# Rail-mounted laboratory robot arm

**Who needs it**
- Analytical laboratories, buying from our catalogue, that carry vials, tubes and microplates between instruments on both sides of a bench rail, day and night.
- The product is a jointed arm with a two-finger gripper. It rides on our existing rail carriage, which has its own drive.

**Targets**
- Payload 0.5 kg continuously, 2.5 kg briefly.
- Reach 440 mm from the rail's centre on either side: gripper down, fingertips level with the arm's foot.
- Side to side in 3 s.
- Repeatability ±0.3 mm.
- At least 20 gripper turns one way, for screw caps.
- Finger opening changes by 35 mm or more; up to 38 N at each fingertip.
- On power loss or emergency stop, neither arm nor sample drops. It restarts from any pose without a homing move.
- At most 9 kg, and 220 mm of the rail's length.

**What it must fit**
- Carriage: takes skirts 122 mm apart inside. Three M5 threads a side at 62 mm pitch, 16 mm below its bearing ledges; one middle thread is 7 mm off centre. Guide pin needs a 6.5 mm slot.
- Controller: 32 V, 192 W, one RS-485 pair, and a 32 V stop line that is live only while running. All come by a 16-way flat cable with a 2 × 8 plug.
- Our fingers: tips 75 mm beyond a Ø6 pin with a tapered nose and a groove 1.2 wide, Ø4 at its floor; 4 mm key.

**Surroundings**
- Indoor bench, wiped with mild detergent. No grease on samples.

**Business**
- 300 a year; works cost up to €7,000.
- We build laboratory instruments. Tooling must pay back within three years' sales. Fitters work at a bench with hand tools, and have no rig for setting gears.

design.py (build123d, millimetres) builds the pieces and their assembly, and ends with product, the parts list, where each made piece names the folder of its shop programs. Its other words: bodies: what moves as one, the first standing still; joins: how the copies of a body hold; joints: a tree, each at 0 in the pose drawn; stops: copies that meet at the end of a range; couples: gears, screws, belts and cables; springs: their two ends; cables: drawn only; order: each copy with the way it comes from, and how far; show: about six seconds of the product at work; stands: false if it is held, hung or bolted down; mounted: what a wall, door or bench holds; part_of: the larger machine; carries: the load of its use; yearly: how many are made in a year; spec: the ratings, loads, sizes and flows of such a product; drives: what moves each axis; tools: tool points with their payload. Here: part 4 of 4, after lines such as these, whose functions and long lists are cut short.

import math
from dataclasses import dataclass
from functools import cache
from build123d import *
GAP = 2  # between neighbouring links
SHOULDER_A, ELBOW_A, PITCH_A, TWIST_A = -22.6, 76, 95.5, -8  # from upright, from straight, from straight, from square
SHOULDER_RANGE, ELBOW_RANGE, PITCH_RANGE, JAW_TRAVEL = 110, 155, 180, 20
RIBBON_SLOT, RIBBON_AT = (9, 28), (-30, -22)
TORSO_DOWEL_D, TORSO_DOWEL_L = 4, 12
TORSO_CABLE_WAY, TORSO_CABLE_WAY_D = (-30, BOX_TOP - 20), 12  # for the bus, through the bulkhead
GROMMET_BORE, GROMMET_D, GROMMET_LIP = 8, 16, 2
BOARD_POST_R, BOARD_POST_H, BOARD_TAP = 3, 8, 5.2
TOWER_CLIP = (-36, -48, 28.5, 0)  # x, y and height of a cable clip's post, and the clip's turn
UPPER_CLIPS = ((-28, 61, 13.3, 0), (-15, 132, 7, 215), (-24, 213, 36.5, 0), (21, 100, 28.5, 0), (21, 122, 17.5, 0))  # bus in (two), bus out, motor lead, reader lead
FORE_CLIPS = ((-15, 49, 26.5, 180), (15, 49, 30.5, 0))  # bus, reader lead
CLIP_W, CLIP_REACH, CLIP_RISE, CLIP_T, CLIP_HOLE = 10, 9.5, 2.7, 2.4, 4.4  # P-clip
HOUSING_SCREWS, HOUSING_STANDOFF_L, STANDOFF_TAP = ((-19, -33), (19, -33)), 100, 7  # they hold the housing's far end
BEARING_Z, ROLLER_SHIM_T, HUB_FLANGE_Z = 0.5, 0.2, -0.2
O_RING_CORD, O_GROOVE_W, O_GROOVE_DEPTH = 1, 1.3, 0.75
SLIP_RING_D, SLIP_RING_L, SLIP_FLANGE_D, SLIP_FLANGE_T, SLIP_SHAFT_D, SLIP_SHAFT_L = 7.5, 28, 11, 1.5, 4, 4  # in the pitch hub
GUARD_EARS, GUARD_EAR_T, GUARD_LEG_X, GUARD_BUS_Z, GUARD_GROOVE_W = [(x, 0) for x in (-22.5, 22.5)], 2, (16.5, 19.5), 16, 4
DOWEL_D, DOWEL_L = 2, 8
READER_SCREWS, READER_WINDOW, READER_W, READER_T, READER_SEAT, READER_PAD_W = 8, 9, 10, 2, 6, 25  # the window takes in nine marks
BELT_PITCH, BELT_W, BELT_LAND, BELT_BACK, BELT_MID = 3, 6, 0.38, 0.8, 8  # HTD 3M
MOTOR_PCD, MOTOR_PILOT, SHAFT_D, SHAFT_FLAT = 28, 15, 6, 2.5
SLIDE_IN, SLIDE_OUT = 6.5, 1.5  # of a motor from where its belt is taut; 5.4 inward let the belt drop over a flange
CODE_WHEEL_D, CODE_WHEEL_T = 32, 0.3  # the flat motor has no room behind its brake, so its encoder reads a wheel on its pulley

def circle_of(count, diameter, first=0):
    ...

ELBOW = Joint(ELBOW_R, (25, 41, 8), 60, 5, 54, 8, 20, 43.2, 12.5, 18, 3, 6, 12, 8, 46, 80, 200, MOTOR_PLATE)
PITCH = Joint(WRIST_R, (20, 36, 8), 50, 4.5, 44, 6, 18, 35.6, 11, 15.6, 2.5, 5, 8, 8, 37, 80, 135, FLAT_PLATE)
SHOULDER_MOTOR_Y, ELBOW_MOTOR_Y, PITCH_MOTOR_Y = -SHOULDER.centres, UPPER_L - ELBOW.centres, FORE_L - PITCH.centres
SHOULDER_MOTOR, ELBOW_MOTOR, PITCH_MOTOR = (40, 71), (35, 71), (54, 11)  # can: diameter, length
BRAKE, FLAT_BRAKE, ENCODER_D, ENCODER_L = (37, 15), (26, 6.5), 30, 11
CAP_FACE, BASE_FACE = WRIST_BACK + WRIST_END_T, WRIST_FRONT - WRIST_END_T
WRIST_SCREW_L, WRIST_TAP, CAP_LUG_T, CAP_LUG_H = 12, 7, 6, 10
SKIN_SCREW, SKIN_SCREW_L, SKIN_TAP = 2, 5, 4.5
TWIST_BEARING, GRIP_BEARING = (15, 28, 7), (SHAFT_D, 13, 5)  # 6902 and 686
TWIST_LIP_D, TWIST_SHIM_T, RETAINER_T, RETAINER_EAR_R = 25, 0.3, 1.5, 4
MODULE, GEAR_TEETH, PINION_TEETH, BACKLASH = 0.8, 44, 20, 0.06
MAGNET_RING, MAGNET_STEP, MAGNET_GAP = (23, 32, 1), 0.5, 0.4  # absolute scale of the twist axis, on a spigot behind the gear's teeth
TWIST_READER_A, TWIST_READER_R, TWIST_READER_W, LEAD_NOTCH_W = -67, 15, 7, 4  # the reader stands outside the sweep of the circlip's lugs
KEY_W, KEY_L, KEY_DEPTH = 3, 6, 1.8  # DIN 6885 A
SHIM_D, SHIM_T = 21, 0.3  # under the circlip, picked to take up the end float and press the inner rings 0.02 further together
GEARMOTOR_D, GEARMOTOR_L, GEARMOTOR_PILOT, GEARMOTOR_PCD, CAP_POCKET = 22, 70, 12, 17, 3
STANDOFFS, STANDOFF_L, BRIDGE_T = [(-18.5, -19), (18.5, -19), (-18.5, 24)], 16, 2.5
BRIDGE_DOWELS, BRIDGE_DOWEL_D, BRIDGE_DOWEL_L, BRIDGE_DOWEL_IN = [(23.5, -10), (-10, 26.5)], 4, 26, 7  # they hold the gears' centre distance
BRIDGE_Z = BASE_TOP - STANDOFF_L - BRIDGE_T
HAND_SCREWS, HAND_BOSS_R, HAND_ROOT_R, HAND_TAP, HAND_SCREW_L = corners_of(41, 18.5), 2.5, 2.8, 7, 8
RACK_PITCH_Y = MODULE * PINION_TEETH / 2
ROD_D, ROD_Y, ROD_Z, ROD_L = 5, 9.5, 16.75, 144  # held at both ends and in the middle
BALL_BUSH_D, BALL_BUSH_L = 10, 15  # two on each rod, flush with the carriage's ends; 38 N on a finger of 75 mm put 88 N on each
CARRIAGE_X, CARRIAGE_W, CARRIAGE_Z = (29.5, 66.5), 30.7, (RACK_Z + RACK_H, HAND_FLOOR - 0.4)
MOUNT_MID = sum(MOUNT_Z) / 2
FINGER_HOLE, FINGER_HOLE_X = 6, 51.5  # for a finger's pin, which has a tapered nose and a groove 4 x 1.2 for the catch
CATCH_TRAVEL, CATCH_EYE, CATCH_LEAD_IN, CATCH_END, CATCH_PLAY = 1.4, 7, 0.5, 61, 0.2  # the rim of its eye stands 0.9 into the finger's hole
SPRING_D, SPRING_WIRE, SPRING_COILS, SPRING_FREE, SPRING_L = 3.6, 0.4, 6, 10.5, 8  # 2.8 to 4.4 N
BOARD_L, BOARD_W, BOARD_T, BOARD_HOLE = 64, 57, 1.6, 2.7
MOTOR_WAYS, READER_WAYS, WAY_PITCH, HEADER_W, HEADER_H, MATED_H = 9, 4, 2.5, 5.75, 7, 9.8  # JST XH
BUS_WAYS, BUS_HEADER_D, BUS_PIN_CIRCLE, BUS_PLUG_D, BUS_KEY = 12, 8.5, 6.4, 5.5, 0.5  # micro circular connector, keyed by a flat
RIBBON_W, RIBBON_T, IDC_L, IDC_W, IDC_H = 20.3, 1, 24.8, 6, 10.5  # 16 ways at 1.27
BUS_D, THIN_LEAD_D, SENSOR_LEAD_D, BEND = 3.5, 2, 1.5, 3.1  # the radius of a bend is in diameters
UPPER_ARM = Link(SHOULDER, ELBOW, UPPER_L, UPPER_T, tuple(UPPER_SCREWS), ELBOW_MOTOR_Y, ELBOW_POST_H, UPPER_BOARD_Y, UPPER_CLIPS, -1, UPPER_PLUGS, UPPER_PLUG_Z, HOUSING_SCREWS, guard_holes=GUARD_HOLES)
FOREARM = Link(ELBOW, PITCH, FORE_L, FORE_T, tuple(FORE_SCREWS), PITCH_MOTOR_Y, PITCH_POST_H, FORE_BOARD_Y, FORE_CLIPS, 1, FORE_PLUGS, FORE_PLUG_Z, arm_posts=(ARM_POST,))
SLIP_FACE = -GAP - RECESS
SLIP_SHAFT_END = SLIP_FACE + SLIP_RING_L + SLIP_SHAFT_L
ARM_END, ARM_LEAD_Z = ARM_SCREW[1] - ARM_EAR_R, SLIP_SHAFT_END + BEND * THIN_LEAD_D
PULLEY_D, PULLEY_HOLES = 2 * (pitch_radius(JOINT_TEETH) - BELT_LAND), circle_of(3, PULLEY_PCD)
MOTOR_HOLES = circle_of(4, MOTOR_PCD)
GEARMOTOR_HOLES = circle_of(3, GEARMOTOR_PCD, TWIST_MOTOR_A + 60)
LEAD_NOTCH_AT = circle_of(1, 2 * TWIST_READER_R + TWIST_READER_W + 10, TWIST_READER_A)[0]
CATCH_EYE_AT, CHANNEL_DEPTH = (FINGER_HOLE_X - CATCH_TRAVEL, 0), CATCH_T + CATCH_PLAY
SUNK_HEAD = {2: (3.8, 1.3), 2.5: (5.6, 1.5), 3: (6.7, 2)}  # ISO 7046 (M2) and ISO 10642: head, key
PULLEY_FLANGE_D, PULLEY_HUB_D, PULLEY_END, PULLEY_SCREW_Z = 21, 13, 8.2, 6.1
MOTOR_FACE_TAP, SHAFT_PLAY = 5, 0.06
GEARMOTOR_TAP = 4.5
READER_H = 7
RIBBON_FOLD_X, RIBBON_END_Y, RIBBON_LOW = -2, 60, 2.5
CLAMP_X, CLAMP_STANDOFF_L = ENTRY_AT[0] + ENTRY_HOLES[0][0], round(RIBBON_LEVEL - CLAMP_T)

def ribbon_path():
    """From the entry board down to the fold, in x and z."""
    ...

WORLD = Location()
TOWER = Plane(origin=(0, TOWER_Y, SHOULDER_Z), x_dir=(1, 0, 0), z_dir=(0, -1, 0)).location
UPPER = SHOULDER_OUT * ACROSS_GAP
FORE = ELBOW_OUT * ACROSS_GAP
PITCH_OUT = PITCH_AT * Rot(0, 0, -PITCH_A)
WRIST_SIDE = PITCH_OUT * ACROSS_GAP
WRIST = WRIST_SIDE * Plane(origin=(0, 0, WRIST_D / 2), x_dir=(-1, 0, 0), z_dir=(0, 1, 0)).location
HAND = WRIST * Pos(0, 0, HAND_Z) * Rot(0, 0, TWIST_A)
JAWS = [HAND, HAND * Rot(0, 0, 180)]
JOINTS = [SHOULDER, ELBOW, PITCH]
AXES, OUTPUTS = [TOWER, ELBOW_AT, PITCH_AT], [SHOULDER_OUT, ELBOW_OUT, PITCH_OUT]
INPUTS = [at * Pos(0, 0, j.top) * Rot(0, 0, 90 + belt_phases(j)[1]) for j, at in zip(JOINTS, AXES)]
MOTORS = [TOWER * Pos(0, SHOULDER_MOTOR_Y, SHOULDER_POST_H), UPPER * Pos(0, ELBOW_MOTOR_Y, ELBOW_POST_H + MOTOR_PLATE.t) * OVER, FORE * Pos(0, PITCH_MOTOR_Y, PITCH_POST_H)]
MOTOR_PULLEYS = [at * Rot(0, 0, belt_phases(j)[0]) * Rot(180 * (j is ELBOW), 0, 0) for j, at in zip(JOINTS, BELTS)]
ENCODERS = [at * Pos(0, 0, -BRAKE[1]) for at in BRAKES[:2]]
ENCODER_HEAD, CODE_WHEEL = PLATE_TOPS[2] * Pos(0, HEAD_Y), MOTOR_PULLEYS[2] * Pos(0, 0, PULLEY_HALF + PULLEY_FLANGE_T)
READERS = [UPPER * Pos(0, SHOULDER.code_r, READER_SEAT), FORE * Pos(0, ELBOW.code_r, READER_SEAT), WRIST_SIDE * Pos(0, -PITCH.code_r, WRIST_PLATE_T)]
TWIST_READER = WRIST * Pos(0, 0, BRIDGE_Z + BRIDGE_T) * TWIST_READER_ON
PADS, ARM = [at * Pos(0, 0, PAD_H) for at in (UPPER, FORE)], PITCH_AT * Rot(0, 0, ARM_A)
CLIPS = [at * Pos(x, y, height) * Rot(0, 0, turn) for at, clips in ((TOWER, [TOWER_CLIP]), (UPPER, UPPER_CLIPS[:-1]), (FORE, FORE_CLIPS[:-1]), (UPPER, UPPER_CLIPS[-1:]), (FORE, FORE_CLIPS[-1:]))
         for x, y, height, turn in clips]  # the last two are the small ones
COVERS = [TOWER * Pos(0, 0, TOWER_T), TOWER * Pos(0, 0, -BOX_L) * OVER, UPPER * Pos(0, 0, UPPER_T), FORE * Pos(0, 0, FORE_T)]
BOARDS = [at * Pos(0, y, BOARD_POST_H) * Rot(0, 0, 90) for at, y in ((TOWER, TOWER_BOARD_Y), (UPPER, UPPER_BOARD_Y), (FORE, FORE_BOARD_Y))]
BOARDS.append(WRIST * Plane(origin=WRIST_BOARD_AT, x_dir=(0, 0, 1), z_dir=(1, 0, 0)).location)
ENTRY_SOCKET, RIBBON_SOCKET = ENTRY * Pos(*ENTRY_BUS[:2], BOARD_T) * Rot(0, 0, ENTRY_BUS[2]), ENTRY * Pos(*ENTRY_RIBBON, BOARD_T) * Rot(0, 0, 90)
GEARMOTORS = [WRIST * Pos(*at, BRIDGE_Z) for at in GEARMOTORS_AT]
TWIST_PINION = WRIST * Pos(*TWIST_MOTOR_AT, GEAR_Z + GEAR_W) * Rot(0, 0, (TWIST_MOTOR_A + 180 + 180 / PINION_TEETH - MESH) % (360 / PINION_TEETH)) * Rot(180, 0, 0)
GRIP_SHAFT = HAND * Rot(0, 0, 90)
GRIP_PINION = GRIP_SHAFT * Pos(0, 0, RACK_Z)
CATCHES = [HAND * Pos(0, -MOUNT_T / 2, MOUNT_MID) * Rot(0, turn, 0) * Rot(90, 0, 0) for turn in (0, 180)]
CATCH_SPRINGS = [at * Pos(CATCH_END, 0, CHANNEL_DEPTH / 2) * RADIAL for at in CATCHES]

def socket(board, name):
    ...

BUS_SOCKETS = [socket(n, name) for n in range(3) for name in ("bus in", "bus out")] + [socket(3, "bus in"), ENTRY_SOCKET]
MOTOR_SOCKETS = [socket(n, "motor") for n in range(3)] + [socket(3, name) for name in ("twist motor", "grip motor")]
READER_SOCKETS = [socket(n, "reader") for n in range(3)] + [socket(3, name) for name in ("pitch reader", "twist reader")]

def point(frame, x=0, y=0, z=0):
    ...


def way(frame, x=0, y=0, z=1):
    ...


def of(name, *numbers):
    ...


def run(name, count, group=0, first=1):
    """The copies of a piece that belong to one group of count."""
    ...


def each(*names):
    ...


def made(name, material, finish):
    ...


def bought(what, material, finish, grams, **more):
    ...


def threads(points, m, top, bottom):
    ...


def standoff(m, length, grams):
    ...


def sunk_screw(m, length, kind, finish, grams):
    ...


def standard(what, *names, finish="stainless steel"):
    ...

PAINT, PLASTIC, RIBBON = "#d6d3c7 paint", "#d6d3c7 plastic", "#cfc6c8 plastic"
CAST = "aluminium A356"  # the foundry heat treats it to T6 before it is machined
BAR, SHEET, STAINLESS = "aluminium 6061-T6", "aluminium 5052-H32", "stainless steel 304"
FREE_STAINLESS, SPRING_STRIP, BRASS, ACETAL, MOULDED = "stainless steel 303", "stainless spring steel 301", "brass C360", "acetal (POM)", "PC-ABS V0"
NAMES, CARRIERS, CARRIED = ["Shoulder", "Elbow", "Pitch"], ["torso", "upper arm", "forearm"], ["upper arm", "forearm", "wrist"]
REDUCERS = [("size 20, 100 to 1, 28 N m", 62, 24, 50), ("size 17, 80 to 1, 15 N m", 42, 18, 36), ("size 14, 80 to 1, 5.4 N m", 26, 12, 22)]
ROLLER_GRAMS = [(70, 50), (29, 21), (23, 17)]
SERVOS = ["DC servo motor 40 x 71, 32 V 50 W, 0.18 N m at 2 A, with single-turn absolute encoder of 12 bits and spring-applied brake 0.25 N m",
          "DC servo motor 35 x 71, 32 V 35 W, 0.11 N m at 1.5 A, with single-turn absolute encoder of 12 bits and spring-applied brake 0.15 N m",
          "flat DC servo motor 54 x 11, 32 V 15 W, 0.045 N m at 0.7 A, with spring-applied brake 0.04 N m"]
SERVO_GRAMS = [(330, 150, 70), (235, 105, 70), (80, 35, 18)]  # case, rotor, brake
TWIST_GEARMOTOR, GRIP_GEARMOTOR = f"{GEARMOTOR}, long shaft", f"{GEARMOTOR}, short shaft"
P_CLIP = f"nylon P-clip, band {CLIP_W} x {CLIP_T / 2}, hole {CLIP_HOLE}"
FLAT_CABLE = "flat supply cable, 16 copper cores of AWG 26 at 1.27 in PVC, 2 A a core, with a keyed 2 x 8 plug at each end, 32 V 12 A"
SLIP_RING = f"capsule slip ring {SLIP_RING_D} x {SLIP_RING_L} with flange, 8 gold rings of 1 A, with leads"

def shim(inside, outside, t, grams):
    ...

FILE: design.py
def joint_pieces(n):
    name, j, (reducer, *grams) = NAMES[n], JOINTS[n], REDUCERS[n]
    reducer, bearing = f"strain wave reducer, flat hollow component set, {reducer}", "crossed roller bearing {} x {} x {}, split outer ring, sealed".format(*j.bearing)
    pieces = {
        **made(f"{name} hub", "steel C45", "blackened steel"), **made(f"{name} spacer", BAR, "aluminium"), **made(f"{name} lid", BAR, "aluminium"), **made(f"{name} code ring", STAINLESS, "stainless steel"),
        f"{name} inner shim": shim(j.bearing[0], j.step_d, ROLLER_SHIM_T, 0.4), f"{name} outer shim": shim(j.lip_d, j.bearing[1], ROLLER_SHIM_T, 0.5),
        f"{name} O-ring": bought(f"O-ring {j.o_ring} x {O_RING_CORD}, NBR 70", "rubber NBR", "black rubber", 0.15),
        f"{name} bearing outer ring": bought(bearing, "bearing steel", "ground steel", ROLLER_GRAMS[n][0]),
        f"{name} bearing inner ring": bought(bearing, "bearing steel", "ground steel", ROLLER_GRAMS[n][1]),
        f"{name} circular spline": bought(reducer, "cast iron", "grey steel", grams[0]),
        f"{name} flexspline": bought(reducer, "alloy steel", "bright steel", grams[1]),
        f"{name} wave generator": bought(reducer, "bearing steel", "bright steel", grams[2], threads=threads(PULLEY_HOLES, 2.5, 0, -j.spline_w)),
        f"{name} belt": bought(f"timing belt HTD 3M, 6 wide, endless, {j.belt_teeth * BELT_PITCH} long", "rubber", "black rubber", round(j.belt_teeth * 0.04), flexible=True),
        f"{name} motor": bought(SERVOS[n], "steel", "black paint", SERVO_GRAMS[n][0], threads=threads(MOTOR_HOLES, 3, 0, -MOTOR_FACE_TAP)),
        f"{name} rotor": bought(SERVOS[n], "steel", "bright steel", SERVO_GRAMS[n][1]), f"{name} brake": bought(SERVOS[n], "steel", "zinc steel", SERVO_GRAMS[n][2]),
        **standard(f"ISO7380 M3x{j.spline_screw}", f"{name} spline screw", finish="blackened steel"),
        **standard(f"ISO4762 M{j.hub_m}x{j.cup_screw}", f"{name} cup screw", finish="blackened steel"),
        **standard(f"ISO4762 M{j.hub_m}x{j.link_screw}", f"{name} link screw", finish="blackened steel"),
    }
    if j is not PITCH:
        pieces |= {f"{name} encoder": bought(SERVOS[n], "PBT", "black plastic", 12), **made(f"{name} pressure ring", STAINLESS, "stainless steel")}
    return pieces


PIECES = {
    **made("Saddle", CAST, PAINT), **made("Torso", CAST, PAINT), **made("Upper arm", CAST, PAINT), **made("Forearm", CAST, PAINT),
    **made("Tower cover", MOULDED, PLASTIC), **made("Rear cover", MOULDED, PLASTIC), **made("Upper arm cover", MOULDED, PLASTIC), **made("Forearm cover", MOULDED, PLASTIC),
    **made("Plug", BAR, "aluminium"), **made("Joint pulley", BAR, "aluminium"), **made("Motor plate", SHEET, "aluminium"), **made("Pitch motor plate", SHEET, "aluminium"),
    **made("Seal sleeve", BAR, "aluminium"), **made("Cable ferrule", ACETAL, "white plastic"), **made("Torque arm", "PA12", "white plastic"), **made("Cable guard", "PA12", "white plastic"),
    **joint_pieces(0), **joint_pieces(1), **joint_pieces(2),
    **made("Wrist plate", BAR, PAINT), **made("Wrist base", BAR, PAINT), **made("Wrist cap", BAR, PAINT), **made("Wrist cover", SHEET, PAINT),
    **made("Retainer", STAINLESS, "stainless steel"), **made("Bridge", SHEET, "aluminium"),
    **made("Spindle", FREE_STAINLESS, "stainless steel"), **made("Grip shaft", FREE_STAINLESS, "stainless steel"),
    **made("Twist gear", BRASS, "brass"), **made("Pinion", FREE_STAINLESS, "stainless steel"), **made("Rack", BRASS, "brass"),
    **made("Hand shell", BAR, "#17151c anodised aluminium"), **made("Hand plate", SHEET, "#17151c anodised aluminium"),
    **made("Rack guide", ACETAL, "black plastic"), **made("Rod block", BAR, "aluminium"), **made("Rod frame", BAR, "aluminium"), **made("Carriage", BAR, "aluminium"),
    **made("Finger mount", BAR, PAINT), **made("Finger catch", SPRING_STRIP, "stainless steel"), **made("Mount cap", ACETAL, "#e2dfd2 plastic"), **made("Catch spring", STAINLESS, "stainless steel"),
    **made("Joint board", "FR4", "green"), **made("Forearm board", "FR4", "green"), **made("Wrist board", "FR4", "green"), **made("Entry board", "FR4", "green"), **made("Cable clamp", ACETAL, "black plastic"),
    **standard("ISO7380 M3x10", "Cover screw"), **standard("ISO7380 M3x8", "Plate screw"), **standard("ISO7380 M4x8", "Clip screw"),
    **standard("ISO7380 M3x6", "Motor screw", "Retainer screw", "Bridge screw"), **standard("ISO7380 M2.5x6", "Reader screw", "Board screw", "Guard screw"),
    **standard("ISO7380 M2.5x12", "Block screw"), **standard("ISO7380 M2.5x10", "Rack screw", "Clamp screw"),
    **standard("ISO4762 M5x25", "Torso screw"), **standard("ISO4762 M2.5x12", "Pulley screw"), **standard("ISO4762 M2.5x10", "Mount screw"),
    **standard("ISO7045 M2x6", "Gearmotor screw"), **standard("ISO10642 M3x10", "Torque arm screw"),
    "Wrist screw": sunk_screw(3, WRIST_SCREW_L, "cross recess, head in the housing's colour", "#cac7bb paint", 0.7),
    "Wrist cover screw": sunk_screw(SKIN_SCREW, SKIN_SCREW_L, "cross recess, ISO 7046", "stainless steel", 0.15),
    **{name: sunk_screw(2, HAND_SCREW_L, f"hexagon socket, head {SUNK_HEAD[2][0]}", "stainless steel", 0.2) for name in ("Hand screw", "Guide screw")},
    **standard("ISO10642 M2.5x6", "Spindle screw", finish="blackened steel"),
    **standard("ISO7045 M1.6x8", "Catch screw"),
    **standard("ISO4026 M3x4", "Set screw"), **standard("ISO4026 M2.5x3", "Coupling screw"),
    **standard(f"ISO2338 {TORSO_DOWEL_D}x{TORSO_DOWEL_L}", "Torso dowel"), **standard(f"ISO2338 {DOWEL_D}x{DOWEL_L}", "Hub dowel", "Rack dowel"),
    **standard(f"ISO2338 {BRIDGE_DOWEL_D}x{BRIDGE_DOWEL_L}", "Bridge dowel"),
    **standard("BEARING 6902", "Twist bearing outer ring", "Twist bearing inner ring", finish="ground steel"),
    **standard("BEARING 686", "Grip bearing outer ring", "Grip bearing inner ring", finish="ground steel"),
    "Pulley bearing outer ring": bought("sealed ball bearing 6700-2RS, 10 x 15 x 4", "bearing steel", "ground steel", 1.3),
    "Pulley bearing inner ring": bought("sealed ball bearing 6700-2RS, 10 x 15 x 4", "bearing steel", "ground steel", 0.7),
    "Snap ring": bought("shaft snap ring 10 x 0.8, groove 9.5", "spring steel", "blackened steel", 0.2, flexible=True),
    "Circlip": bought("shaft circlip DIN 471 15 x 1", "spring steel", "blackened steel", 0.7, flexible=True),
    "Shim": shim(TWIST_BEARING[0], SHIM_D, SHIM_T, 0.4),
    "Twist shim": shim(TWIST_LIP_D, TWIST_BEARING[1], TWIST_SHIM_T, 0.3),
    "Key": bought(f"parallel key DIN 6885 A {KEY_W} x {KEY_W} x {KEY_L}", "steel", "bright steel", 0.4),
    "Ball bush": bought(f"linear ball bush {ROD_D} x {BALL_BUSH_D} x {BALL_BUSH_L}, standard, 167 N", "bearing steel", "ground steel", 4),
    "Guide rod": bought(f"hardened and ground shaft {ROD_D} h6 x {ROD_L}", "stainless steel", "ground steel", 22),
    "Standoff": standoff(3, STANDOFF_L, 4), "Housing standoff": standoff(3, HOUSING_STANDOFF_L, 22), "Clamp standoff": standoff(2.5, CLAMP_STANDOFF_L, 1.4),
    "Motor pulley": bought("timing pulley HTD 3M, 18 teeth, two flanges, bore 6", "aluminium", "aluminium", 5,  # its hub is faced to length
                           threads=[{"male": False, "d": 3, "pitch": 0.5, "from": [PULLEY_HUB_D / 2, 0, PULLEY_SCREW_Z], "to": [SHAFT_D / 2, 0, PULLEY_SCREW_Z]}]),
    "Twist motor": bought(TWIST_GEARMOTOR, "steel", "zinc steel", 124, threads=threads(GEARMOTOR_HOLES, 2, 0, -GEARMOTOR_TAP)),
    "Twist motor shaft": bought(TWIST_GEARMOTOR, "steel", "bright steel", 6),
    "Grip motor": bought(GRIP_GEARMOTOR, "steel", "zinc steel", 124, threads=threads(GEARMOTOR_HOLES, 2, 0, -GEARMOTOR_TAP)),
    "Grip motor shaft": bought(GRIP_GEARMOTOR, "steel", "bright steel", 4),
    "Code reader": bought("reflective optical reader for an absolute encoder ring, line sensor with a field of 8.8 mm, 5 V 20 mA", "PBT", "black plastic", 2),
    "Pitch code wheel": bought(f"reflective code wheel {PULLEY_HUB_D} x {CODE_WHEEL_D} x {CODE_WHEEL_T}, absolute, 12 bits a turn", "stainless steel", "stainless steel", 1.6),
    "Pitch encoder": bought("reflective optical read head for an absolute code wheel, serial output, 5 V 60 mA", "PBT", "black plastic", 2),
    "Twist code ring": bought("magnetic ring {} x {} x {} for an absolute encoder, two tracks on its face".format(*MAGNET_RING), "steel", "black plastic", 2),
    "Twist reader": bought("read head for a magnetic absolute encoder ring, 14 bits a turn, 5 V 50 mA", "PBT", "black plastic", 2),
    "Slip ring": bought(SLIP_RING, "PBT", "black plastic", 3), "Slip ring shaft": bought(SLIP_RING, "PBT", "black plastic", 1),
    "Grommet": bought(f"rubber grommet for a {TORSO_CABLE_WAY_D} mm hole, {TORSO_CABLE_WAY_D} x {GROMMET_BORE}, 3 mm panel", "rubber", "black rubber", 1, flexible=True),
    "Cable clip": bought(f"{P_CLIP}, for a cable of {BUS_D} mm", "PA6", "black plastic", 0.5), "Small cable clip": bought(f"{P_CLIP}, for a cable of {THIN_LEAD_D} mm", "PA6", "black plastic", 0.4),
    "Bus header": bought(f"micro circular header, keyed, {BUS_WAYS} ways, 3 A a way", "PBT", "black plastic", 0.8),
    "Bus plug": bought(f"micro circular plug {BUS_PLUG_D} mm, keyed, {BUS_WAYS} ways, 3 A a way", "PBT", "black plastic", 0.5),
    "Motor header": bought(f"JST XH header, {MOTOR_WAYS} ways, 3 A a way", "PA6", "white plastic", 0.8), "Motor plug": bought(f"JST XH plug, {MOTOR_WAYS} ways, 3 A a way", "PA6", "white plastic", 0.7),
    "Reader header": bought("JST XH header, 4 ways", "PA6", "white plastic", 0.4), "Reader plug": bought("JST XH plug, 4 ways", "PA6", "white plastic", 0.4),
    "Flat cable header": bought("box header 2 x 8 at 2.54, 3 A a way", "PBT", "black plastic", 2),
    "Flat cable": bought(FLAT_CABLE, "copper", RIBBON, 10, flexible=True), "Supply plug": bought(FLAT_CABLE, "PBT", "black plastic", 2),
}

BOARD_COPIES = run("Joint board", 2) + each("Forearm board", "Wrist board")
BUS_AT, MOTORS_AT, READERS_AT = [(1, 2), (3, 4), (5, 6), (7,)], [(1,), (2,), (3,), (4, 5)], [(), (1,), (2,), (3, 4)]  # the plugs of each board
CLIPS_AT = [(1,), (2, 3, 4, 5), (6,)]


def headers(n):
    return of("Bus header", *BUS_AT[n]) + of("Motor header", *MOTORS_AT[n]) + of("Reader header", *MOTORS_AT[n])


def lead_plugs(n):
    return of("Motor plug", *MOTORS_AT[n]) + [f"Reader plug-{k}" for k in READERS_AT[n]]


def board_screws(n):
    return run("Board screw", 4, n) if n < 3 else run("Board screw", 2, first=15)


def clips(n):
    return of("Cable clip", *CLIPS_AT[n]) + (of("Small cable clip", n) if n else [])


def clip_screws(n):
    return of("Clip screw", *CLIPS_AT[n]) + (of("Clip screw", 6 + n) if n else [])


def motor_unit(n):
    return each(*(f"{NAMES[n]} {part}" for part in ("motor", "rotor", "brake", "encoder")[:3 if JOINTS[n] is PITCH else 4]))


def motor_plate(n):
    return each("Pitch motor plate") if JOINTS[n] is PITCH else of("Motor plate", n + 1)


def board_copies(n):
    return [BOARD_COPIES[n]] + headers(n) + of("Bus plug", *BUS_AT[n]) + lead_plugs(n) + board_screws(n)


def carrier_copies(n):
    """What a link carries of the joint at its far end."""
    name = NAMES[n]
    return (each(*(f"{name} {part}" for part in ("code ring", "outer shim", "bearing outer ring", "spacer", "circular spline", "lid", "O-ring", "belt")))
            + run(f"{name} spline screw", JOINTS[n].spline_count) + [c for c in motor_unit(n) if "rotor" not in c] + motor_plate(n) + run("Motor screw", 4, n) + run("Plate screw", 4, n)
            + clips(n) + clip_screws(n) + board_copies(n))


def output_copies(n):
    """What turns with the link after a joint."""
    name = NAMES[n]
    cable_way = each("Slip ring") if JOINTS[n] is PITCH else run("Cable ferrule", 2, n) + each(f"{name} pressure ring")
    return (each(f"{name} hub", f"{name} inner shim", f"{name} bearing inner ring", f"{name} flexspline") + run(f"{name} cup screw", 6) + run(f"{name} link screw", 6) + of("Hub dowel", n + 1)
            + run("Pulley bearing inner ring", 2, n) + of("Snap ring", n + 1) + of("Code reader", n + 1) + run("Reader screw", 2, n) + cable_way)


def jaw_copies(n):
    return ([f"{name}-{n + 1}" for name in ("Carriage", "Rack", "Finger mount", "Mount cap", "Catch spring")] + run("Ball bush", 4, n) + run("Rack dowel", 2, n) + run("Rack screw", 2, n) + run("Mount screw", 2, n)
            + run("Catch screw", 3, n))


JAW_BODIES, CATCH_BODIES = ["jaw", "second jaw"], ["catch", "second catch"]

BODIES = {
    "torso": each("Saddle", "Torso") + carrier_copies(0),
    "upper arm": each("Upper arm", "Upper arm cover", "Cable guard") + run("Guard screw", 2) + of("Cover screw", 9, 10, 13, 14) + run("Housing standoff", 2) + of("Plug", 1, 2) + output_copies(0) + carrier_copies(1),
    "forearm": each("Forearm", "Forearm cover", "Torque arm", "Torque arm screw", "Slip ring shaft", "Pitch encoder") + run("Reader screw", 2, 4) + of("Cover screw", 11, 12) + of("Plug", 3, 4) + output_copies(1) + carrier_copies(2),
    "wrist": (each("Wrist plate", "Wrist base", "Wrist cap", "Wrist cover", "Twist shim", "Retainer", "Bridge", "Grip motor", "Twist motor", "Twist reader") + run("Wrist screw", 4) + run("Wrist cover screw", 2)
              + run("Retainer screw", 4) + run("Twist bearing outer ring", 2) + run("Standoff", 3) + run("Bridge dowel", 2) + run("Bridge screw", 3) + run("Gearmotor screw", 6) + run("Reader screw", 2, 3)
              + output_copies(2) + board_copies(3)),
    "hand": (each("Hand shell", "Hand plate", "Spindle", "Twist gear", "Twist code ring", "Key", "Shim", "Circlip", "Grip bearing outer ring") + run("Twist bearing inner ring", 2) + run("Spindle screw", 4) + run("Hand screw", 4)
             + run("Rack guide", 2) + run("Guide screw", 8) + run("Rod block", 2) + each("Rod frame") + run("Block screw", 6) + run("Guide rod", 2)),
    "twist rotor": each("Twist motor shaft", "Pinion") + of("Set screw", 4),
    "grip shaft": each("Grip shaft", "Grip motor shaft", "Coupling screw", "Grip bearing inner ring") + of("Pinion", 2) + of("Set screw", 5),
    **{name: jaw_copies(n) for n, name in enumerate(JAW_BODIES)},
    **{name: of("Finger catch", n + 1) for n, name in enumerate(CATCH_BODIES)},
    **{f"{name.lower()} input": each(f"{name} wave generator") + of("Seal sleeve", n + 1) + of("Joint pulley", n + 1) + run("Pulley bearing outer ring", 2, n) + run("Pulley screw", 3, n) for n, name in enumerate(NAMES)},
    **{f"{name.lower()} rotor": each(f"{name} rotor") + of("Motor pulley", n + 1) + of("Set screw", n + 1) + each("Pitch code wheel") * (JOINTS[n] is PITCH) for n, name in enumerate(NAMES)},
}

# Glue is retaining compound on bearings, ball bushes, rods and the magnetic ring, and transfer adhesive under the optical code rings and the code wheel.
# Screws in the joints are of class 12.9 or 10.9; these, and all screws in pulleys, gears and the hand, go in with thread locker
JOINS = [
    *[[f"{name} code ring-1", f"{link}-1", "glue"] for name, link in zip(NAMES, ("Torso", "Upper arm", "Forearm"))],
    *[[f"Hub dowel-{n + 1}", f"{name} hub-1", "press"] for n, name in enumerate(NAMES)],
    ["Pitch code wheel-1", "Motor pulley-3", "glue"], ["Grommet-1", "Torso-1", "snap"],
    *[[ferrule, seat_, "press"] for ferrule, seat_ in zip(run("Cable ferrule", 4), each("Shoulder hub", "Upper arm", "Elbow hub", "Forearm"))],
    ["Twist code ring-1", "Twist gear-1", "glue"], *[[pin, "Wrist base-1", "press"] for pin in run("Bridge dowel", 2)],
    *[[bush, f"Carriage-{n + 1}", "glue"] for n in range(2) for bush in run("Ball bush", 4, n)], *[[pin, f"Carriage-{n + 1}", "press"] for n in range(2) for pin in run("Rack dowel", 2, n)],
    *[[rod, "Rod frame-1", "glue"] for rod in run("Guide rod", 2)],  # the end blocks slide off, and let the carriages out
    *[[f"Snap ring-{n + 1}", f"{name} hub-1", "snap"] for n, name in enumerate(NAMES)], ["Circlip-1", "Spindle-1", "snap"],
    *[[ring, f"Joint pulley-{n + 1}", "glue"] for n in range(3) for ring in run("Pulley bearing outer ring", 2, n)],
    ["Grip bearing outer ring-1", "Spindle-1", "glue"], ["Grip bearing inner ring-1", "Grip shaft-1", "glue"],
    *[[pin, "Saddle-1", "press"] for pin in run("Torso dowel", 2)],
    *[[plug, link, "press"] for n, link in enumerate(each("Upper arm", "Forearm")) for plug in run("Plug", 2, n)],
    *[[header, board, "solder"] for n, board in enumerate(BOARD_COPIES) for header in headers(n)],
    ["Bus header-8", "Entry board-1", "solder"], ["Flat cable header-1", "Entry board-1", "solder"],
    # A plug holds in its header by its friction ramps and its contacts
    *[[f"{kind} plug-{n + 1}", f"{kind} header-{n + 1}", "press"] for kind, count in (("Bus", len(BUS_SOCKETS)), ("Motor", len(MOTOR_SOCKETS))) for n in range(count)],
    *[[f"Reader plug-{n}", f"Reader header-{n + 1}", "press"] for n in range(1, len(READER_SOCKETS))], ["Supply plug-1", "Flat cable header-1", "press"],
]


def hinge(name, on, moves, frame, axis, **more):
    return {"name": name, "type": "hinge", "on": on, "moves": moves, "at": point(frame), "axis": axis, **more}


ALONG_RAIL, RACK_FEED = [0, 1, 0], math.radians(RACK_PITCH_Y)  # mm of jaw a degree of the pinion
PITCH_POSES = [(SHOULDER_A, SHOULDER_RANGE), (ELBOW_A, ELBOW_RANGE), (PITCH_A, PITCH_RANGE)]
FOLDING = {"Elbow": {"after": {"pitch": -PITCH_A, "twist": 90 - TWIST_A}}}  # the elbow folds right up with the wrist straight and the hand along the rail
AXIS_LIST = [
    *[hinge(name.lower(), CARRIERS[n], CARRIED[n], AXES[n], ALONG_RAIL, range=[-most - drawn, most - drawn], **FOLDING.get(name, {})) for n, (name, (drawn, most)) in enumerate(zip(NAMES, PITCH_POSES))],
    hinge("twist", "wrist", "hand", WRIST * Pos(0, 0, BASE_FACE), way(WRIST)),  # no wire enters the hand, so it turns without end; the magnetic ring gives its angle
    {"name": "grip", "type": "slide", "on": "hand", "moves": "jaw", "at": point(HAND, CARRIAGE_X[0], 0, ROD_Z), "axis": way(HAND, -1, 0, 0), "range": [0, JAW_TRAVEL]},
    {"name": "second jaw", "type": "slide", "on": "hand", "moves": "second jaw", "at": point(HAND, -CARRIAGE_X[0], 0, ROD_Z), "axis": way(HAND, 1, 0, 0), "range": [0, JAW_TRAVEL]},
    *[{"name": name, "type": "slide", "on": jaw, "moves": name, "at": point(at, FINGER_HOLE_X, 0, CHANNEL_DEPTH / 2), "axis": way(at, 1, 0, 0), "range": [0, CATCH_TRAVEL]}
      for name, jaw, at in zip(CATCH_BODIES, JAW_BODIES, CATCHES)],
    hinge("grip shaft", "hand", "grip shaft", HAND, way(HAND)),
    hinge("twist rotor", "wrist", "twist rotor", GEARMOTORS[1], way(WRIST)),
    *[hinge(f"{name.lower()} input", CARRIERS[n], f"{name.lower()} input", INPUTS[n], ALONG_RAIL) for n, name in enumerate(NAMES)],
    *[hinge(f"{name.lower()} rotor", CARRIERS[n], f"{name.lower()} rotor", MOTORS[n], ALONG_RAIL) for n, name in enumerate(NAMES)],
]
COUPLES = [
    *[{"follows": f"{name.lower()} input", "drive": name.lower(), "ratio": -j.ratio, "between": each(f"{name} wave generator", f"{name} flexspline"), "unit": True} for name, j in zip(NAMES, JOINTS)],
    *[{"follows": f"{name.lower()} rotor", "drive": f"{name.lower()} input", "between": [f"Motor pulley-{n + 1}", f"Joint pulley-{n + 1}"], "belt": f"{name} belt-1"} for n, name in enumerate(NAMES)],
    {"follows": "twist rotor", "drive": "twist", "ratio": -GEAR_TEETH / PINION_TEETH, "between": ["Pinion-1", "Twist gear-1"]},
    {"follows": "grip shaft", "drive": "grip", "ratio": 1 / RACK_FEED, "between": ["Pinion-2", "Rack-1"]},
    {"follows": "second jaw", "drive": "grip shaft", "ratio": RACK_FEED, "between": ["Rack-2", "Pinion-2"]},
]

# Rated torque is the motor's, times the gearing, times 0.65 for belt and strain wave set or 0.9 for spur gears; the gap seals take none. Peak is at the bridge's current limit.
# The grip motor stands in the wrist, so the twist drive holds its torque too: 0.5 N m are left at the rated grip.
# The brakes hold 50, 24, 6.4 and 1.9 N m at shoulder, elbow, pitch and twist, and 0.88 N m at the grip's pinion, so a grip stays shut without power.
DRIVES = [
    {"joint": "shoulder", "by": each("Shoulder motor", "Shoulder rotor"), "rated": 23.4, "peak": 35, "speed": 80, "brake": True},
    {"joint": "elbow", "by": each("Elbow motor", "Elbow rotor"), "rated": 11.4, "peak": 18.3, "speed": 120, "brake": True},
    {"joint": "pitch", "by": each("Pitch motor", "Pitch rotor"), "rated": 4.6, "peak": 10, "speed": 110, "brake": True},
    {"joint": "twist", "by": each("Twist motor", "Twist motor shaft"), "rated": 1, "peak": 1.4, "speed": 360, "brake": True},
    {"joint": "grip", "by": each("Grip motor", "Grip motor shaft"), "rated": 55, "peak": 78, "speed": 15, "with": "twist", "brake": True},  # on both racks together; the ball bushes leave 27 and 38 N a jaw
]


def step(copies, frame, x=0, y=0, z=1, travel=60):
    """Copies that come in along an axis of a frame; a name alone is its first copy."""
    copies = [copies if copies[0] == "@" or copies[-1].isdigit() else f"{copies}-1"] if isinstance(copies, str) else copies
    return {"put": copies, "from": way(frame, x, y, z), "travel": travel}


def group(name, *steps):
    return {"group": name, "steps": [{"put": steps[0]["put"]}, *steps[1:]]}


def both_rings(name, n=1):
    return [f"{name} outer ring-{n}", f"{name} inner ring-{n}"]


def board_steps(n):
    at, name = BOARDS[n], f"board {n + 1}"
    return [group(name, step(BOARD_COPIES[n], at), step(headers(n), at, travel=15))]


def motor_steps(n):
    """An endless belt goes over the flanges with its motor slid in; then the motor is drawn back and its plate screwed down. The elbow motor hangs over its pulley, so it is lowered into its belt."""
    at, name, j = MOTORS[n], f"{NAMES[n].lower()} motor", JOINTS[n]
    wheel = [step("Pitch code wheel", at, travel=15)] * (j is PITCH)
    unit = group(name, step(motor_unit(n), at), step(motor_plate(n), at, travel=25), step(run("Motor screw", 4, n), at, travel=25), step(f"Motor pulley-{n + 1}", at, travel=25), *wheel,
                 step(f"Set screw-{n + 1}", MOTOR_PULLEYS[n], 1, 0, 0, 15))
    motor = {"put": [f"@{name}"], "path": [way(AXES[n], 0, SLIDE_IN, 0), way(AXES[n], 0, 0, 140)]}
    belt = {"put": each(f"{NAMES[n]} belt"), "in_place": "wound"}
    return [unit, *([belt, motor] if j is ELBOW else [motor, belt]), step(run("Plate screw", 4, n), AXES[n], travel=120), step(lead_plugs(n), BOARDS[n], travel=9)]


def seat_steps(n):
    at, name = AXES[n], NAMES[n]
    return [step(f"{name} code ring", at, z=-1, travel=150 if n == 0 else 20), step(f"{name} outer shim", at), step(both_rings(f"{name} bearing"), at), step(f"{name} spacer", at),
            *board_steps(n), step(f"@board {n + 1}", at), step(board_screws(n), at)]


def clip_steps(n):
    """The clips are spread over their cables."""
    return [step(clips(n), AXES[n]), step(clip_screws(n), AXES[n])]


def hub_steps(n):
    at, name = AXES[n], NAMES[n]
    slip_ring = [step(each("Slip ring", "Slip ring shaft"), at, z=-1)] if JOINTS[n] is PITCH else []
    return [group(f"{name.lower()} hub", step(f"{name} hub", at), step(f"Hub dowel-{n + 1}", at, z=-1, travel=15), step(f"{name} inner shim", at), *slip_ring)]


def reducer_steps(n):
    at, name, lid, pulley = AXES[n], NAMES[n], f"{NAMES[n].lower()} lid", f"{NAMES[n].lower()} pulley"
    return [
        step(f"{name} flexspline", at), step(run(f"{name} cup screw", 6), at), step(f"{name} circular spline", at), step(f"{name} wave generator", at),
        group(lid, step(f"{name} lid", at), step(f"{name} O-ring", at, z=-1, travel=10)),
        step(f"@{lid}", at), step(run(f"{name} spline screw", JOINTS[n].spline_count), at),
        group(pulley, step(f"Joint pulley-{n + 1}", at), *[step(both_rings("Pulley bearing", 2 * n + k), at, travel=15) for k in (1, 2)], step(f"Seal sleeve-{n + 1}", at, z=-1, travel=15)),
        step(f"@{pulley}", at), step(run("Pulley screw", 3, n), at), step(f"Snap ring-{n + 1}", at), *([] if JOINTS[n] is PITCH else [step(f"Cable ferrule-{2 * n + 1}", at)]),
    ]


def link_steps(n):
    """The link after a joint goes on its hub, and the bus, a finished lead, is passed through plug first."""
    at, name = PADS[n], NAMES[n]
    return [step(f"@{CARRIED[n]}", at, travel=40), step(f"{name} pressure ring", at), step(run(f"{name} link screw", 6), at), step(f"Cable ferrule-{2 * n + 2}", at),
            *[step(f"Bus plug-{2 * n + 2 + k}", BOARDS[n + k], travel=9) for k in (0, 1)]]


def reader_steps(n):
    return [step(f"Code reader-{n + 1}", READERS[n]), step(run("Reader screw", 2, n), READERS[n])]


def plug_steps(n, at, k):
    return [step(copy, at * face.location, travel=15) for copy, face in zip(run("Plug", 2, n), k.plugs)]


def jaw_group(n):
    jaw, k, bushes = JAWS[n], n + 1, run("Ball bush", 4, n)
    return group(f"carriage {k}", step(f"Carriage-{k}", jaw), step(bushes[:2], jaw, -1, 0, 0, 20), step(bushes[2:], jaw, 1, 0, 0, 20), step(run("Rack dowel", 2, n), jaw, z=-1, travel=10),
                 step(f"Finger mount-{k}", jaw, travel=30), step(run("Mount screw", 2, n), jaw, z=-1, travel=25), step(f"Rack-{k}", jaw, z=-1, travel=20), step(run("Rack screw", 2, n), jaw, z=-1, travel=20))


def catch_steps(n):
    at, k = CATCHES[n], n + 1
    return [group(f"cap {k}", step(f"Finger catch-{k}", at), step(f"Catch spring-{k}", at, 1, 0, 0, 10), step(f"Mount cap-{k}", at, travel=10)), step(f"@cap {k}", at, travel=30),
            step(run("Catch screw", 3, n), at, travel=30)]


HAND_STEPS = [
    jaw_group(0), jaw_group(1),
    group("jaws", step("Rod frame", HAND), step(run("Guide rod", 2), HAND, 1, 0, 0, 90), *[step(copy, jaw, 1, 0, 0, 80) for n, jaw in enumerate(JAWS) for copy in (f"@carriage {n + 1}", f"Rod block-{n + 1}")]),
    group("spindle", step("Spindle", HAND), step(both_rings("Grip bearing"), HAND, travel=20), step("Grip shaft", HAND, z=-1, travel=70), step("Pinion-2", HAND, travel=20), step("Set screw-5", GRIP_PINION, 1, 0, 0, 20)),
    group("hand", step("Hand shell", HAND), step("@spindle", HAND, travel=80), step(run("Spindle screw", 4), HAND, z=-1), step(run("Rack guide", 2), HAND, travel=30),
          step(run("Guide screw", 4), HAND, 0, 1, 0, 15), step(run("Guide screw", 4, 1), HAND, 0, -1, 0, 15), step("@jaws", HAND, travel=30), step(run("Block screw", 6), HAND, travel=40),
          step("Hand plate", HAND, travel=30), step(run("Hand screw", 4), HAND, travel=30), *catch_steps(0), *catch_steps(1)),
]
WRIST_STEPS = [
    group("bridge", step("Bridge", WRIST), step(each("Grip motor", "Grip motor shaft"), WRIST, z=-1, travel=25), step(each("Twist motor", "Twist motor shaft"), WRIST, z=-1, travel=25),
          step(run("Gearmotor screw", 6), WRIST, travel=25), step("Pinion", WRIST, travel=25), step("Set screw-4", TWIST_PINION, 1, 0, 0, 15),
          step("Twist reader", WRIST, travel=25), step(run("Reader screw", 2, 3), WRIST, travel=25)),
    *board_steps(3),
    group("cap", step("Wrist cap", WRIST), step("@board 4", WRIST, -1, 0, 0, 25), step(board_screws(3), WRIST, -1, 0, 0, 15)),
    group("twist gear", step("Twist gear", WRIST), step("Twist code ring", WRIST, z=-1, travel=10)),
    group("twist unit", step("Wrist base", WRIST), step(run("Bridge dowel", 2), WRIST, z=-1, travel=15),
          *[step(copies, WRIST, z=-1, travel=40) for copies in (both_rings("Twist bearing", 1), "Twist shim", both_rings("Twist bearing", 2))], step("Retainer", WRIST, z=-1, travel=25), step(run("Retainer screw", 4), WRIST, z=-1, travel=15),
          step("@hand", WRIST), {"put": ["Key-1"], "path": [way(HAND, KEY_DEPTH + 0.5, 0, 0), way(HAND, 0, 0, -30)]}, step("@twist gear", WRIST, z=-1, travel=30),
          step("Shim", WRIST, z=-1, travel=20), step("Circlip", WRIST, z=-1, travel=20),
          step(run("Standoff", 3), WRIST, z=-1, travel=30), step("@bridge", WRIST, z=-1, travel=30), step(run("Bridge screw", 3), WRIST, z=-1, travel=80), step("Coupling screw", GRIP_SHAFT, 1, 0, 0, 45)),
    *hub_steps(2),
    group("wrist", step("Wrist plate", WRIST), step("@pitch hub", WRIST_SIDE, z=-1, travel=15), step(run("Pitch link screw", 6), WRIST_SIDE, travel=20), *reader_steps(2),
          step("@cap", WRIST_SIDE, travel=40), step(of("Wrist screw", 3, 4), WRIST_SIDE, z=-1), step(["Bus plug-7", "Reader plug-3"], BOARDS[3], travel=9),
          step("@twist unit", WRIST, travel=110), step(of("Wrist screw", 1, 2), WRIST_SIDE, z=-1), step("Reader plug-4", BOARDS[3], travel=9), step(of("Motor plug", *MOTORS_AT[3]), BOARDS[3], travel=9),
          step("Wrist cover", WRIST_SIDE, travel=70), step(run("Wrist cover screw", 2), WRIST_SIDE, travel=15)),
]
ORDER = [
    {"put": ["Saddle-1"]}, step(run("Torso dowel", 2), WORLD, travel=20),
    group("entry board", step("Entry board", WORLD), step(["Bus header-8", "Flat cable header-1"], WORLD, travel=15)),
    step("@entry board", WORLD, travel=30), step(run("Board screw", 2, first=13) + run("Clamp standoff", 2), WORLD, travel=30), step("Cable clamp", WORLD, travel=20),
    {"put": each("Flat cable") + run("Supply plug", 2), "in_place": "threaded"}, step("Cable clamp-2", WORLD, travel=20), step(run("Clamp screw", 2), WORLD, travel=20),
    group("torso", step("Torso", TOWER), step("Grommet", TOWER, travel=50), *seat_steps(0), *hub_steps(0), step("@shoulder hub", TOWER, z=-1, travel=180), *reducer_steps(0), *motor_steps(0)),
    step("Bus plug-8", WORLD, travel=9), step("@torso", WORLD, travel=30), step(run("Torso screw", 4), WORLD, z=-1, travel=30), step("Bus plug-1", BOARDS[0], travel=9),
    group("upper arm", step("Upper arm", UPPER), *plug_steps(0, UPPER, UPPER_ARM), *seat_steps(1), *hub_steps(1), step("@elbow hub", UPPER, z=-1), *reducer_steps(1), *reader_steps(0)),
    *link_steps(0), step("Cable guard", UPPER, travel=40), step(run("Guard screw", 2), UPPER, travel=40), *clip_steps(0), *motor_steps(1),
    *HAND_STEPS, *WRIST_STEPS,
    group("forearm", step("Forearm", FORE), *plug_steps(1, FORE, FOREARM), *seat_steps(2), step("@wrist", FORE, z=-1), *reducer_steps(2), *reader_steps(1), *motor_steps(2),
          step("Pitch encoder", FORE, travel=20), step(run("Reader screw", 2, 4), FORE, travel=20), step("Torque arm", FORE, travel=20), step("Torque arm screw", FORE, travel=20), step("Bus plug-6", BOARDS[2], travel=9)),
    *link_steps(1), *clip_steps(1), *clip_steps(2), step(run("Housing standoff", 2), UPPER, travel=20),
    step("Tower cover", COVERS[0], travel=20), step(run("Cover screw", 4), COVERS[0], travel=20), step("Rear cover", COVERS[1], travel=20), step(run("Cover screw", 4, 1), COVERS[1], travel=20),
    step("Upper arm cover", UPPER, travel=120), step(of("Cover screw", 9, 10, 13, 14), UPPER, travel=120), step("Forearm cover", FORE, travel=20), step(of("Cover screw", 11, 12), FORE, travel=20),
]


def lead(d, finish, *corners):
    """A cable through corners (body, point), each rounded to a little over three diameters."""
    spots_, through = [Vector(p) for body, p in corners], []
    ways = [(b - a).normalized() for a, b in zip(spots_, spots_[1:])]
    through.append((corners[0][0], spots_[0], ways[0]))
    for (body, _), p, a, b in zip(corners[1:], spots_[1:], ways, ways[1:]):
        half, r = math.radians(a.get_angle(b)) / 2, BEND * d
        through.append((body, p - a * r * math.tan(half), a))
        if half > 0.3:
            through.append((body, p + (b - a).normalized() * r * (1 / math.cos(half) - 1), (a + b).normalized()))
        through.append((body, p + b * r * math.tan(half), b))
    through.append((corners[-1][0], spots_[-1], ways[-1]))
    return {"d": d, "finish": finish, "through": [[body, [round(v, 2) for v in p], [round(v, 3) for v in a]] for body, p, a in through]}


def within(body, frame, *points):
    return [(body, point(frame, *p)) for p in points]


def plugged(body, at, rise):
    """From a plug straight out of its board."""
    return within(body, at, (0, 0, MATED_H), (0, 0, MATED_H + rise))


def through_hub(n, over, beyond, aside=0.6):
    """Down the tube of a joint, entering against its far wall, from the height over its link's floor to the depth beyond it."""
    return within(CARRIERS[n], AXES[n], (0.3 * aside, 0.95 * aside, over)) + within(CARRIED[n], AXES[n], (0, 0, -GAP - beyond))


def clipped(body, n, *along):
    return within(body, CLIPS[n], *[(CLIP_REACH, y, CLIP_RISE) for y in along])


def radial_lead(body, frame, r, z, angle, out):
    return within(body, frame, *[(*circle_of(1, 2 * reach, angle)[0], z) for reach in (r, out)])


def ribbon_cores():
    """The way of the flat cable's cores, from the entry board's plug to the carriage's."""
    path, y, turn = ribbon_path(), RIBBON_AT[1], 3.5 * RIBBON_T
    hanging = path.length - RIBBON_W / 2 - turn
    stations = [(path.position_at(t), path.tangent_at(t)) for t in (k / 32 * hanging / path.length for k in range(33))]
    through = [([p.X, y, p.Y], [a.X, 0, a.Y]) for p, a in stations] + [([RIBBON_FOLD_X, end, RIBBON_LOW], [0, 1, 0]) for end in (y + turn, RIBBON_END_Y)]
    return {"d": RIBBON_T, "finish": RIBBON, "through": [["torso", [round(v, 2) for v in p], [round(v, 3) for v in a]] for p, a in through]}


def plugged_at(body, board, name, height, along=0):
    """Down into a plug from a height over the link's closed face."""
    return plugged(body, socket(board, name) * Pos(along, 0), height - PLUG_TOP)[::-1]


PLUG_TOP = BOARD_POST_H + BOARD_T + MATED_H
BUS, MOTOR_LEAD, THIN_LEAD = "grey plastic", "black plastic", "blue plastic"
CLIP_Z = [height + CLIP_RISE for x, y, height, turn in (TOWER_CLIP, *UPPER_CLIPS[:-1], *FORE_CLIPS[:-1], UPPER_CLIPS[-1], FORE_CLIPS[-1])]
# +32 V: from the controller (6 A continuous) by six cores of the flat cable (12 A) to the entry board's 10 A blade fuse, which is reached behind the rear cover. The motors take 5.1 A at
#   their ratings and 8.2 A with all five at their limits, the logic 0.2 A; the whole path bears that. Seven cores return it, and one RS-485 pair carries the commands.
# RUN, 32 V 0.5 A: a core of its own from the second contact of the pendant's stop button, with a 1 A fuse on the entry board. It alone feeds the brakes, and it enables the three large bridges.
#   The button opens +32 V and RUN, so all five brakes fall in even while a sinking arm feeds +32 V back, and those bridges shut off 50 ms later. A bridge's fault signal drops its brake too.
# Bus: finished leads of twelve PTFE cores in a braid (4 x +32 V and 5 x GND at 3 A each, RUN and the pair), from the entry board through both joint boards to the forearm board. Their plugs pass
#   the grommet and the hubs. They twist freely between clips, with a guard under the elbow motor's pulley and a loop at the elbow.
# Wrist branch: the pitch joint has a slip ring (2 x +32 V and 3 x GND at 1 A each, RUN and the pair) for the wrist's 1.4 A. Ahead of it the forearm board fuses +32 V at 1.6 A and RUN at 0.5 A.
# 5 V, 0.5 A: a step-down converter on each board, for its processor, transceiver, encoders and readers.
# Joint board 1, torso: shoulder motor (2 A, limit 3 A, trip 4.9 A), its encoder and its brake (0.15 A), by one lead.
# Joint board 2, upper arm: elbow motor (1.5 A, limit 2.4 A, trip 4.9 A), its encoder and its brake (0.12 A), by one lead; reader of the shoulder's code ring.
# Forearm board: pitch motor (0.7 A, limit 1.5 A, trip 1.9 A) and its brake (0.1 A) by one lead, its encoder by another into the same plug; reader of the elbow's code ring.
# Wrist board: twist and grip motors (0.45 A each, limit 0.65 A), their encoders and brakes (0.06 A each), by one lead each; readers of the pitch and twist code rings.
CABLES = [
    ribbon_cores(),
    lead(BUS_D, BUS, *plugged("torso", ENTRY_SOCKET, 19), *within("torso", TOWER, (TORSO_CABLE_WAY[0], -182, -22), (*TORSO_CABLE_WAY, -22), (*TORSO_CABLE_WAY, CLIP_Z[0])), *plugged_at("torso", 0, "bus in", CLIP_Z[0])),
    lead(BUS_D, BUS, *plugged_at("torso", 0, "bus out", CLIP_Z[0])[::-1], *clipped("torso", 0, -7, 10), *within("torso", TOWER, (-18, -17, 44.4)), *through_hub(0, 44.4, GUARD_BUS_Z),
         *clipped("upper arm", 1, -10, 15), *clipped("upper arm", 2, 15, -10), *within("upper arm", UPPER, (-34, 162, 30.7)), *plugged_at("upper arm", 1, "bus out", 30.7)),
    lead(BUS_D, BUS, *plugged_at("upper arm", 1, "bus in", CLIP_Z[3])[::-1], *clipped("upper arm", 3, -10, 10), *within("upper arm", UPPER, (-9, 237, 40.4)), *through_hub(1, 40.4, CLIP_Z[5]),
         *within("forearm", FORE, (-3, -26, CLIP_Z[5]), (-27, -20, CLIP_Z[5])), *clipped("forearm", 5, 15, -15), *plugged_at("forearm", 2, "bus in", 30.5)),
    lead(THIN_LEAD_D, BUS, *plugged_at("forearm", 2, "bus out", ARM_LEAD_Z)[::-1], *within("forearm", ARM, (0, ARM_END - 5, ARM_LEAD_Z), (0, 0, ARM_LEAD_Z), (0, 0, SLIP_SHAFT_END - 0.1))),
    lead(THIN_LEAD_D, BUS, *within("wrist", PITCH_OUT, (0, 0, SLIP_FACE - SLIP_FLANGE_T)), *plugged("wrist", socket(3, "bus in"), 14.6)[::-1]),
    lead(BUS_D, MOTOR_LEAD, *radial_lead("torso", ENCODERS[0], ENCODER_D / 2, -5, 8, 27), *within("torso", TOWER, (22.5, SHOULDER_MOTOR_Y + 3, -20), (22.5, SHOULDER_MOTOR_Y + 3, 16), (23, -116, 17), (24.5, -110, 31)),
         *plugged_at("torso", 0, "motor", 31)),
    lead(BUS_D, MOTOR_LEAD, *radial_lead("upper arm", ENCODERS[1], ENCODER_D / 2, -5, 125, 42.5), *within("upper arm", UPPER, (24, 35.5, CLIP_Z[4])), *clipped("upper arm", 4, -20, 20), *plugged_at("upper arm", 1, "motor", CLIP_Z[4])),
    lead(3, MOTOR_LEAD, *radial_lead("forearm", MOTORS[2], PITCH_MOTOR[0] / 2, -6, 64, 39), *within("forearm", FORE, (21, 134, 29)), *plugged_at("forearm", 2, "motor", 29)),
    lead(SENSOR_LEAD_D, THIN_LEAD, *within("forearm", ENCODER_HEAD, (READER_W / 2, 5, 4), (28, 5, 4)), *within("forearm", FORE, (28, 150, 27)), *plugged_at("forearm", 2, "motor", 27, 7.5)),
    lead(THIN_LEAD_D, MOTOR_LEAD, *radial_lead("wrist", GEARMOTORS[1], GEARMOTOR_D / 2, -62, 170, 19), *plugged("wrist", socket(3, "twist motor"), 10)[::-1]),
    lead(THIN_LEAD_D, MOTOR_LEAD, *radial_lead("wrist", GEARMOTORS[0], GEARMOTOR_D / 2, -62, 110, 19), *plugged("wrist", socket(3, "grip motor"), 7.5)[::-1]),
    lead(THIN_LEAD_D, THIN_LEAD, *within("upper arm", READERS[0], (0, 0, READER_H), (0, 0, CLIP_Z[6] - READER_SEAT)), *within("upper arm", UPPER, (30.5, 62, CLIP_Z[6])), *clipped("upper arm", 6, 12),
         *within("upper arm", UPPER, (33, 158, CLIP_Z[6]), (33, 176, 26)), *plugged_at("upper arm", 1, "reader", 26)),
    lead(THIN_LEAD_D, THIN_LEAD, *within("forearm", READERS[1], (0, 0, READER_H), (0, 0, CLIP_Z[7] - READER_SEAT)), *clipped("forearm", 7, -14), *plugged_at("forearm", 2, "reader", CLIP_Z[7])),
    lead(SENSOR_LEAD_D, THIN_LEAD, *within("wrist", READERS[2], (0, 0, READER_H)), *plugged("wrist", socket(3, "pitch reader"), 14.6)[::-1]),
    lead(SENSOR_LEAD_D, THIN_LEAD, *within("wrist", TWIST_READER, (0, TWIST_READER_W / 2, 5)), *within("wrist", WRIST, (*LEAD_NOTCH_AT, BRIDGE_Z + BRIDGE_T + 5), (*LEAD_NOTCH_AT, 0), (17.3, 3, -3.5)),
         *plugged("wrist", socket(3, "twist reader"), 18.6)[::-1]),
]

product = {
    "name": "Hewlett-Packard G1203A laboratory robot arm",
    "yearly": 300,
    "part_of": "ORCA rail system, whose carriage takes the saddle by its six skirt holes and is the robot's first axis",
    "pieces": PIECES,
    "bodies": BODIES,
    "joins": JOINS,
    "joints": AXIS_LIST,
    "couples": COUPLES,
    "stops": [
        *[{"joint": joint, "at": at, "between": [f"Carriage-{n}", stop]} for n, joint in ((1, "grip"), (2, "second jaw")) for at, stop in ((0, f"Rod block-{n}"), (JAW_TRAVEL, "Rod frame-1"))],
        *[{"joint": joint, "at": at, "between": [f"Finger catch-{n}", f"Mount cap-{n}"]} for n, joint in enumerate(CATCH_BODIES, 1) for at in (0, CATCH_TRAVEL)],
    ],
    "springs": [{"copy": copy, "from": [catch, point(at)], "to": [jaw, point(at, z=SPRING_L)]} for copy, catch, jaw, at in zip(run("Catch spring", 2), CATCH_BODIES, JAW_BODIES, CATCH_SPRINGS)],
    "drives": DRIVES,
    "tools": [{"on": "Hand shell-1", "at": point(HAND, 0, 0, MOUNT_MID), "payload_kg": 0.5}],
    "cables": CABLES,
    "order": ORDER,
    "stands": False,
    "mounted": ["Saddle-1"],
    "show": [
        {"move": {"shoulder": 85, "elbow": -12, "pitch": -42, "twist": 98}, "seconds": 1.5},
        {"move": {"grip": 14}, "seconds": 0.6},
        {"move": {"shoulder": 47.5, "elbow": -6, "pitch": -10.5}, "seconds": 1},
        {"move": {"shoulder": -40, "elbow": -140, "pitch": -149, "twist": 278}, "seconds": 2.2},
        {"move": {"grip": 0}, "seconds": 0.6},
        {"move": {"shoulder": 0, "elbow": 0, "pitch": 0, "twist": 0}, "seconds": 2.2},
    ],
    "carries": [{"on": run("Finger mount", 2), "newtons": 25}],  # the 2.5 kg that it may lift briefly
    "spec": {"grams": 8000, "volts": 32, "watts": 192, "loads": [{"on": mount, "newtons": 38, "way": way(jaw, 1, 0, 0)} for mount, jaw in zip(run("Finger mount", 2), JAWS)]},
}
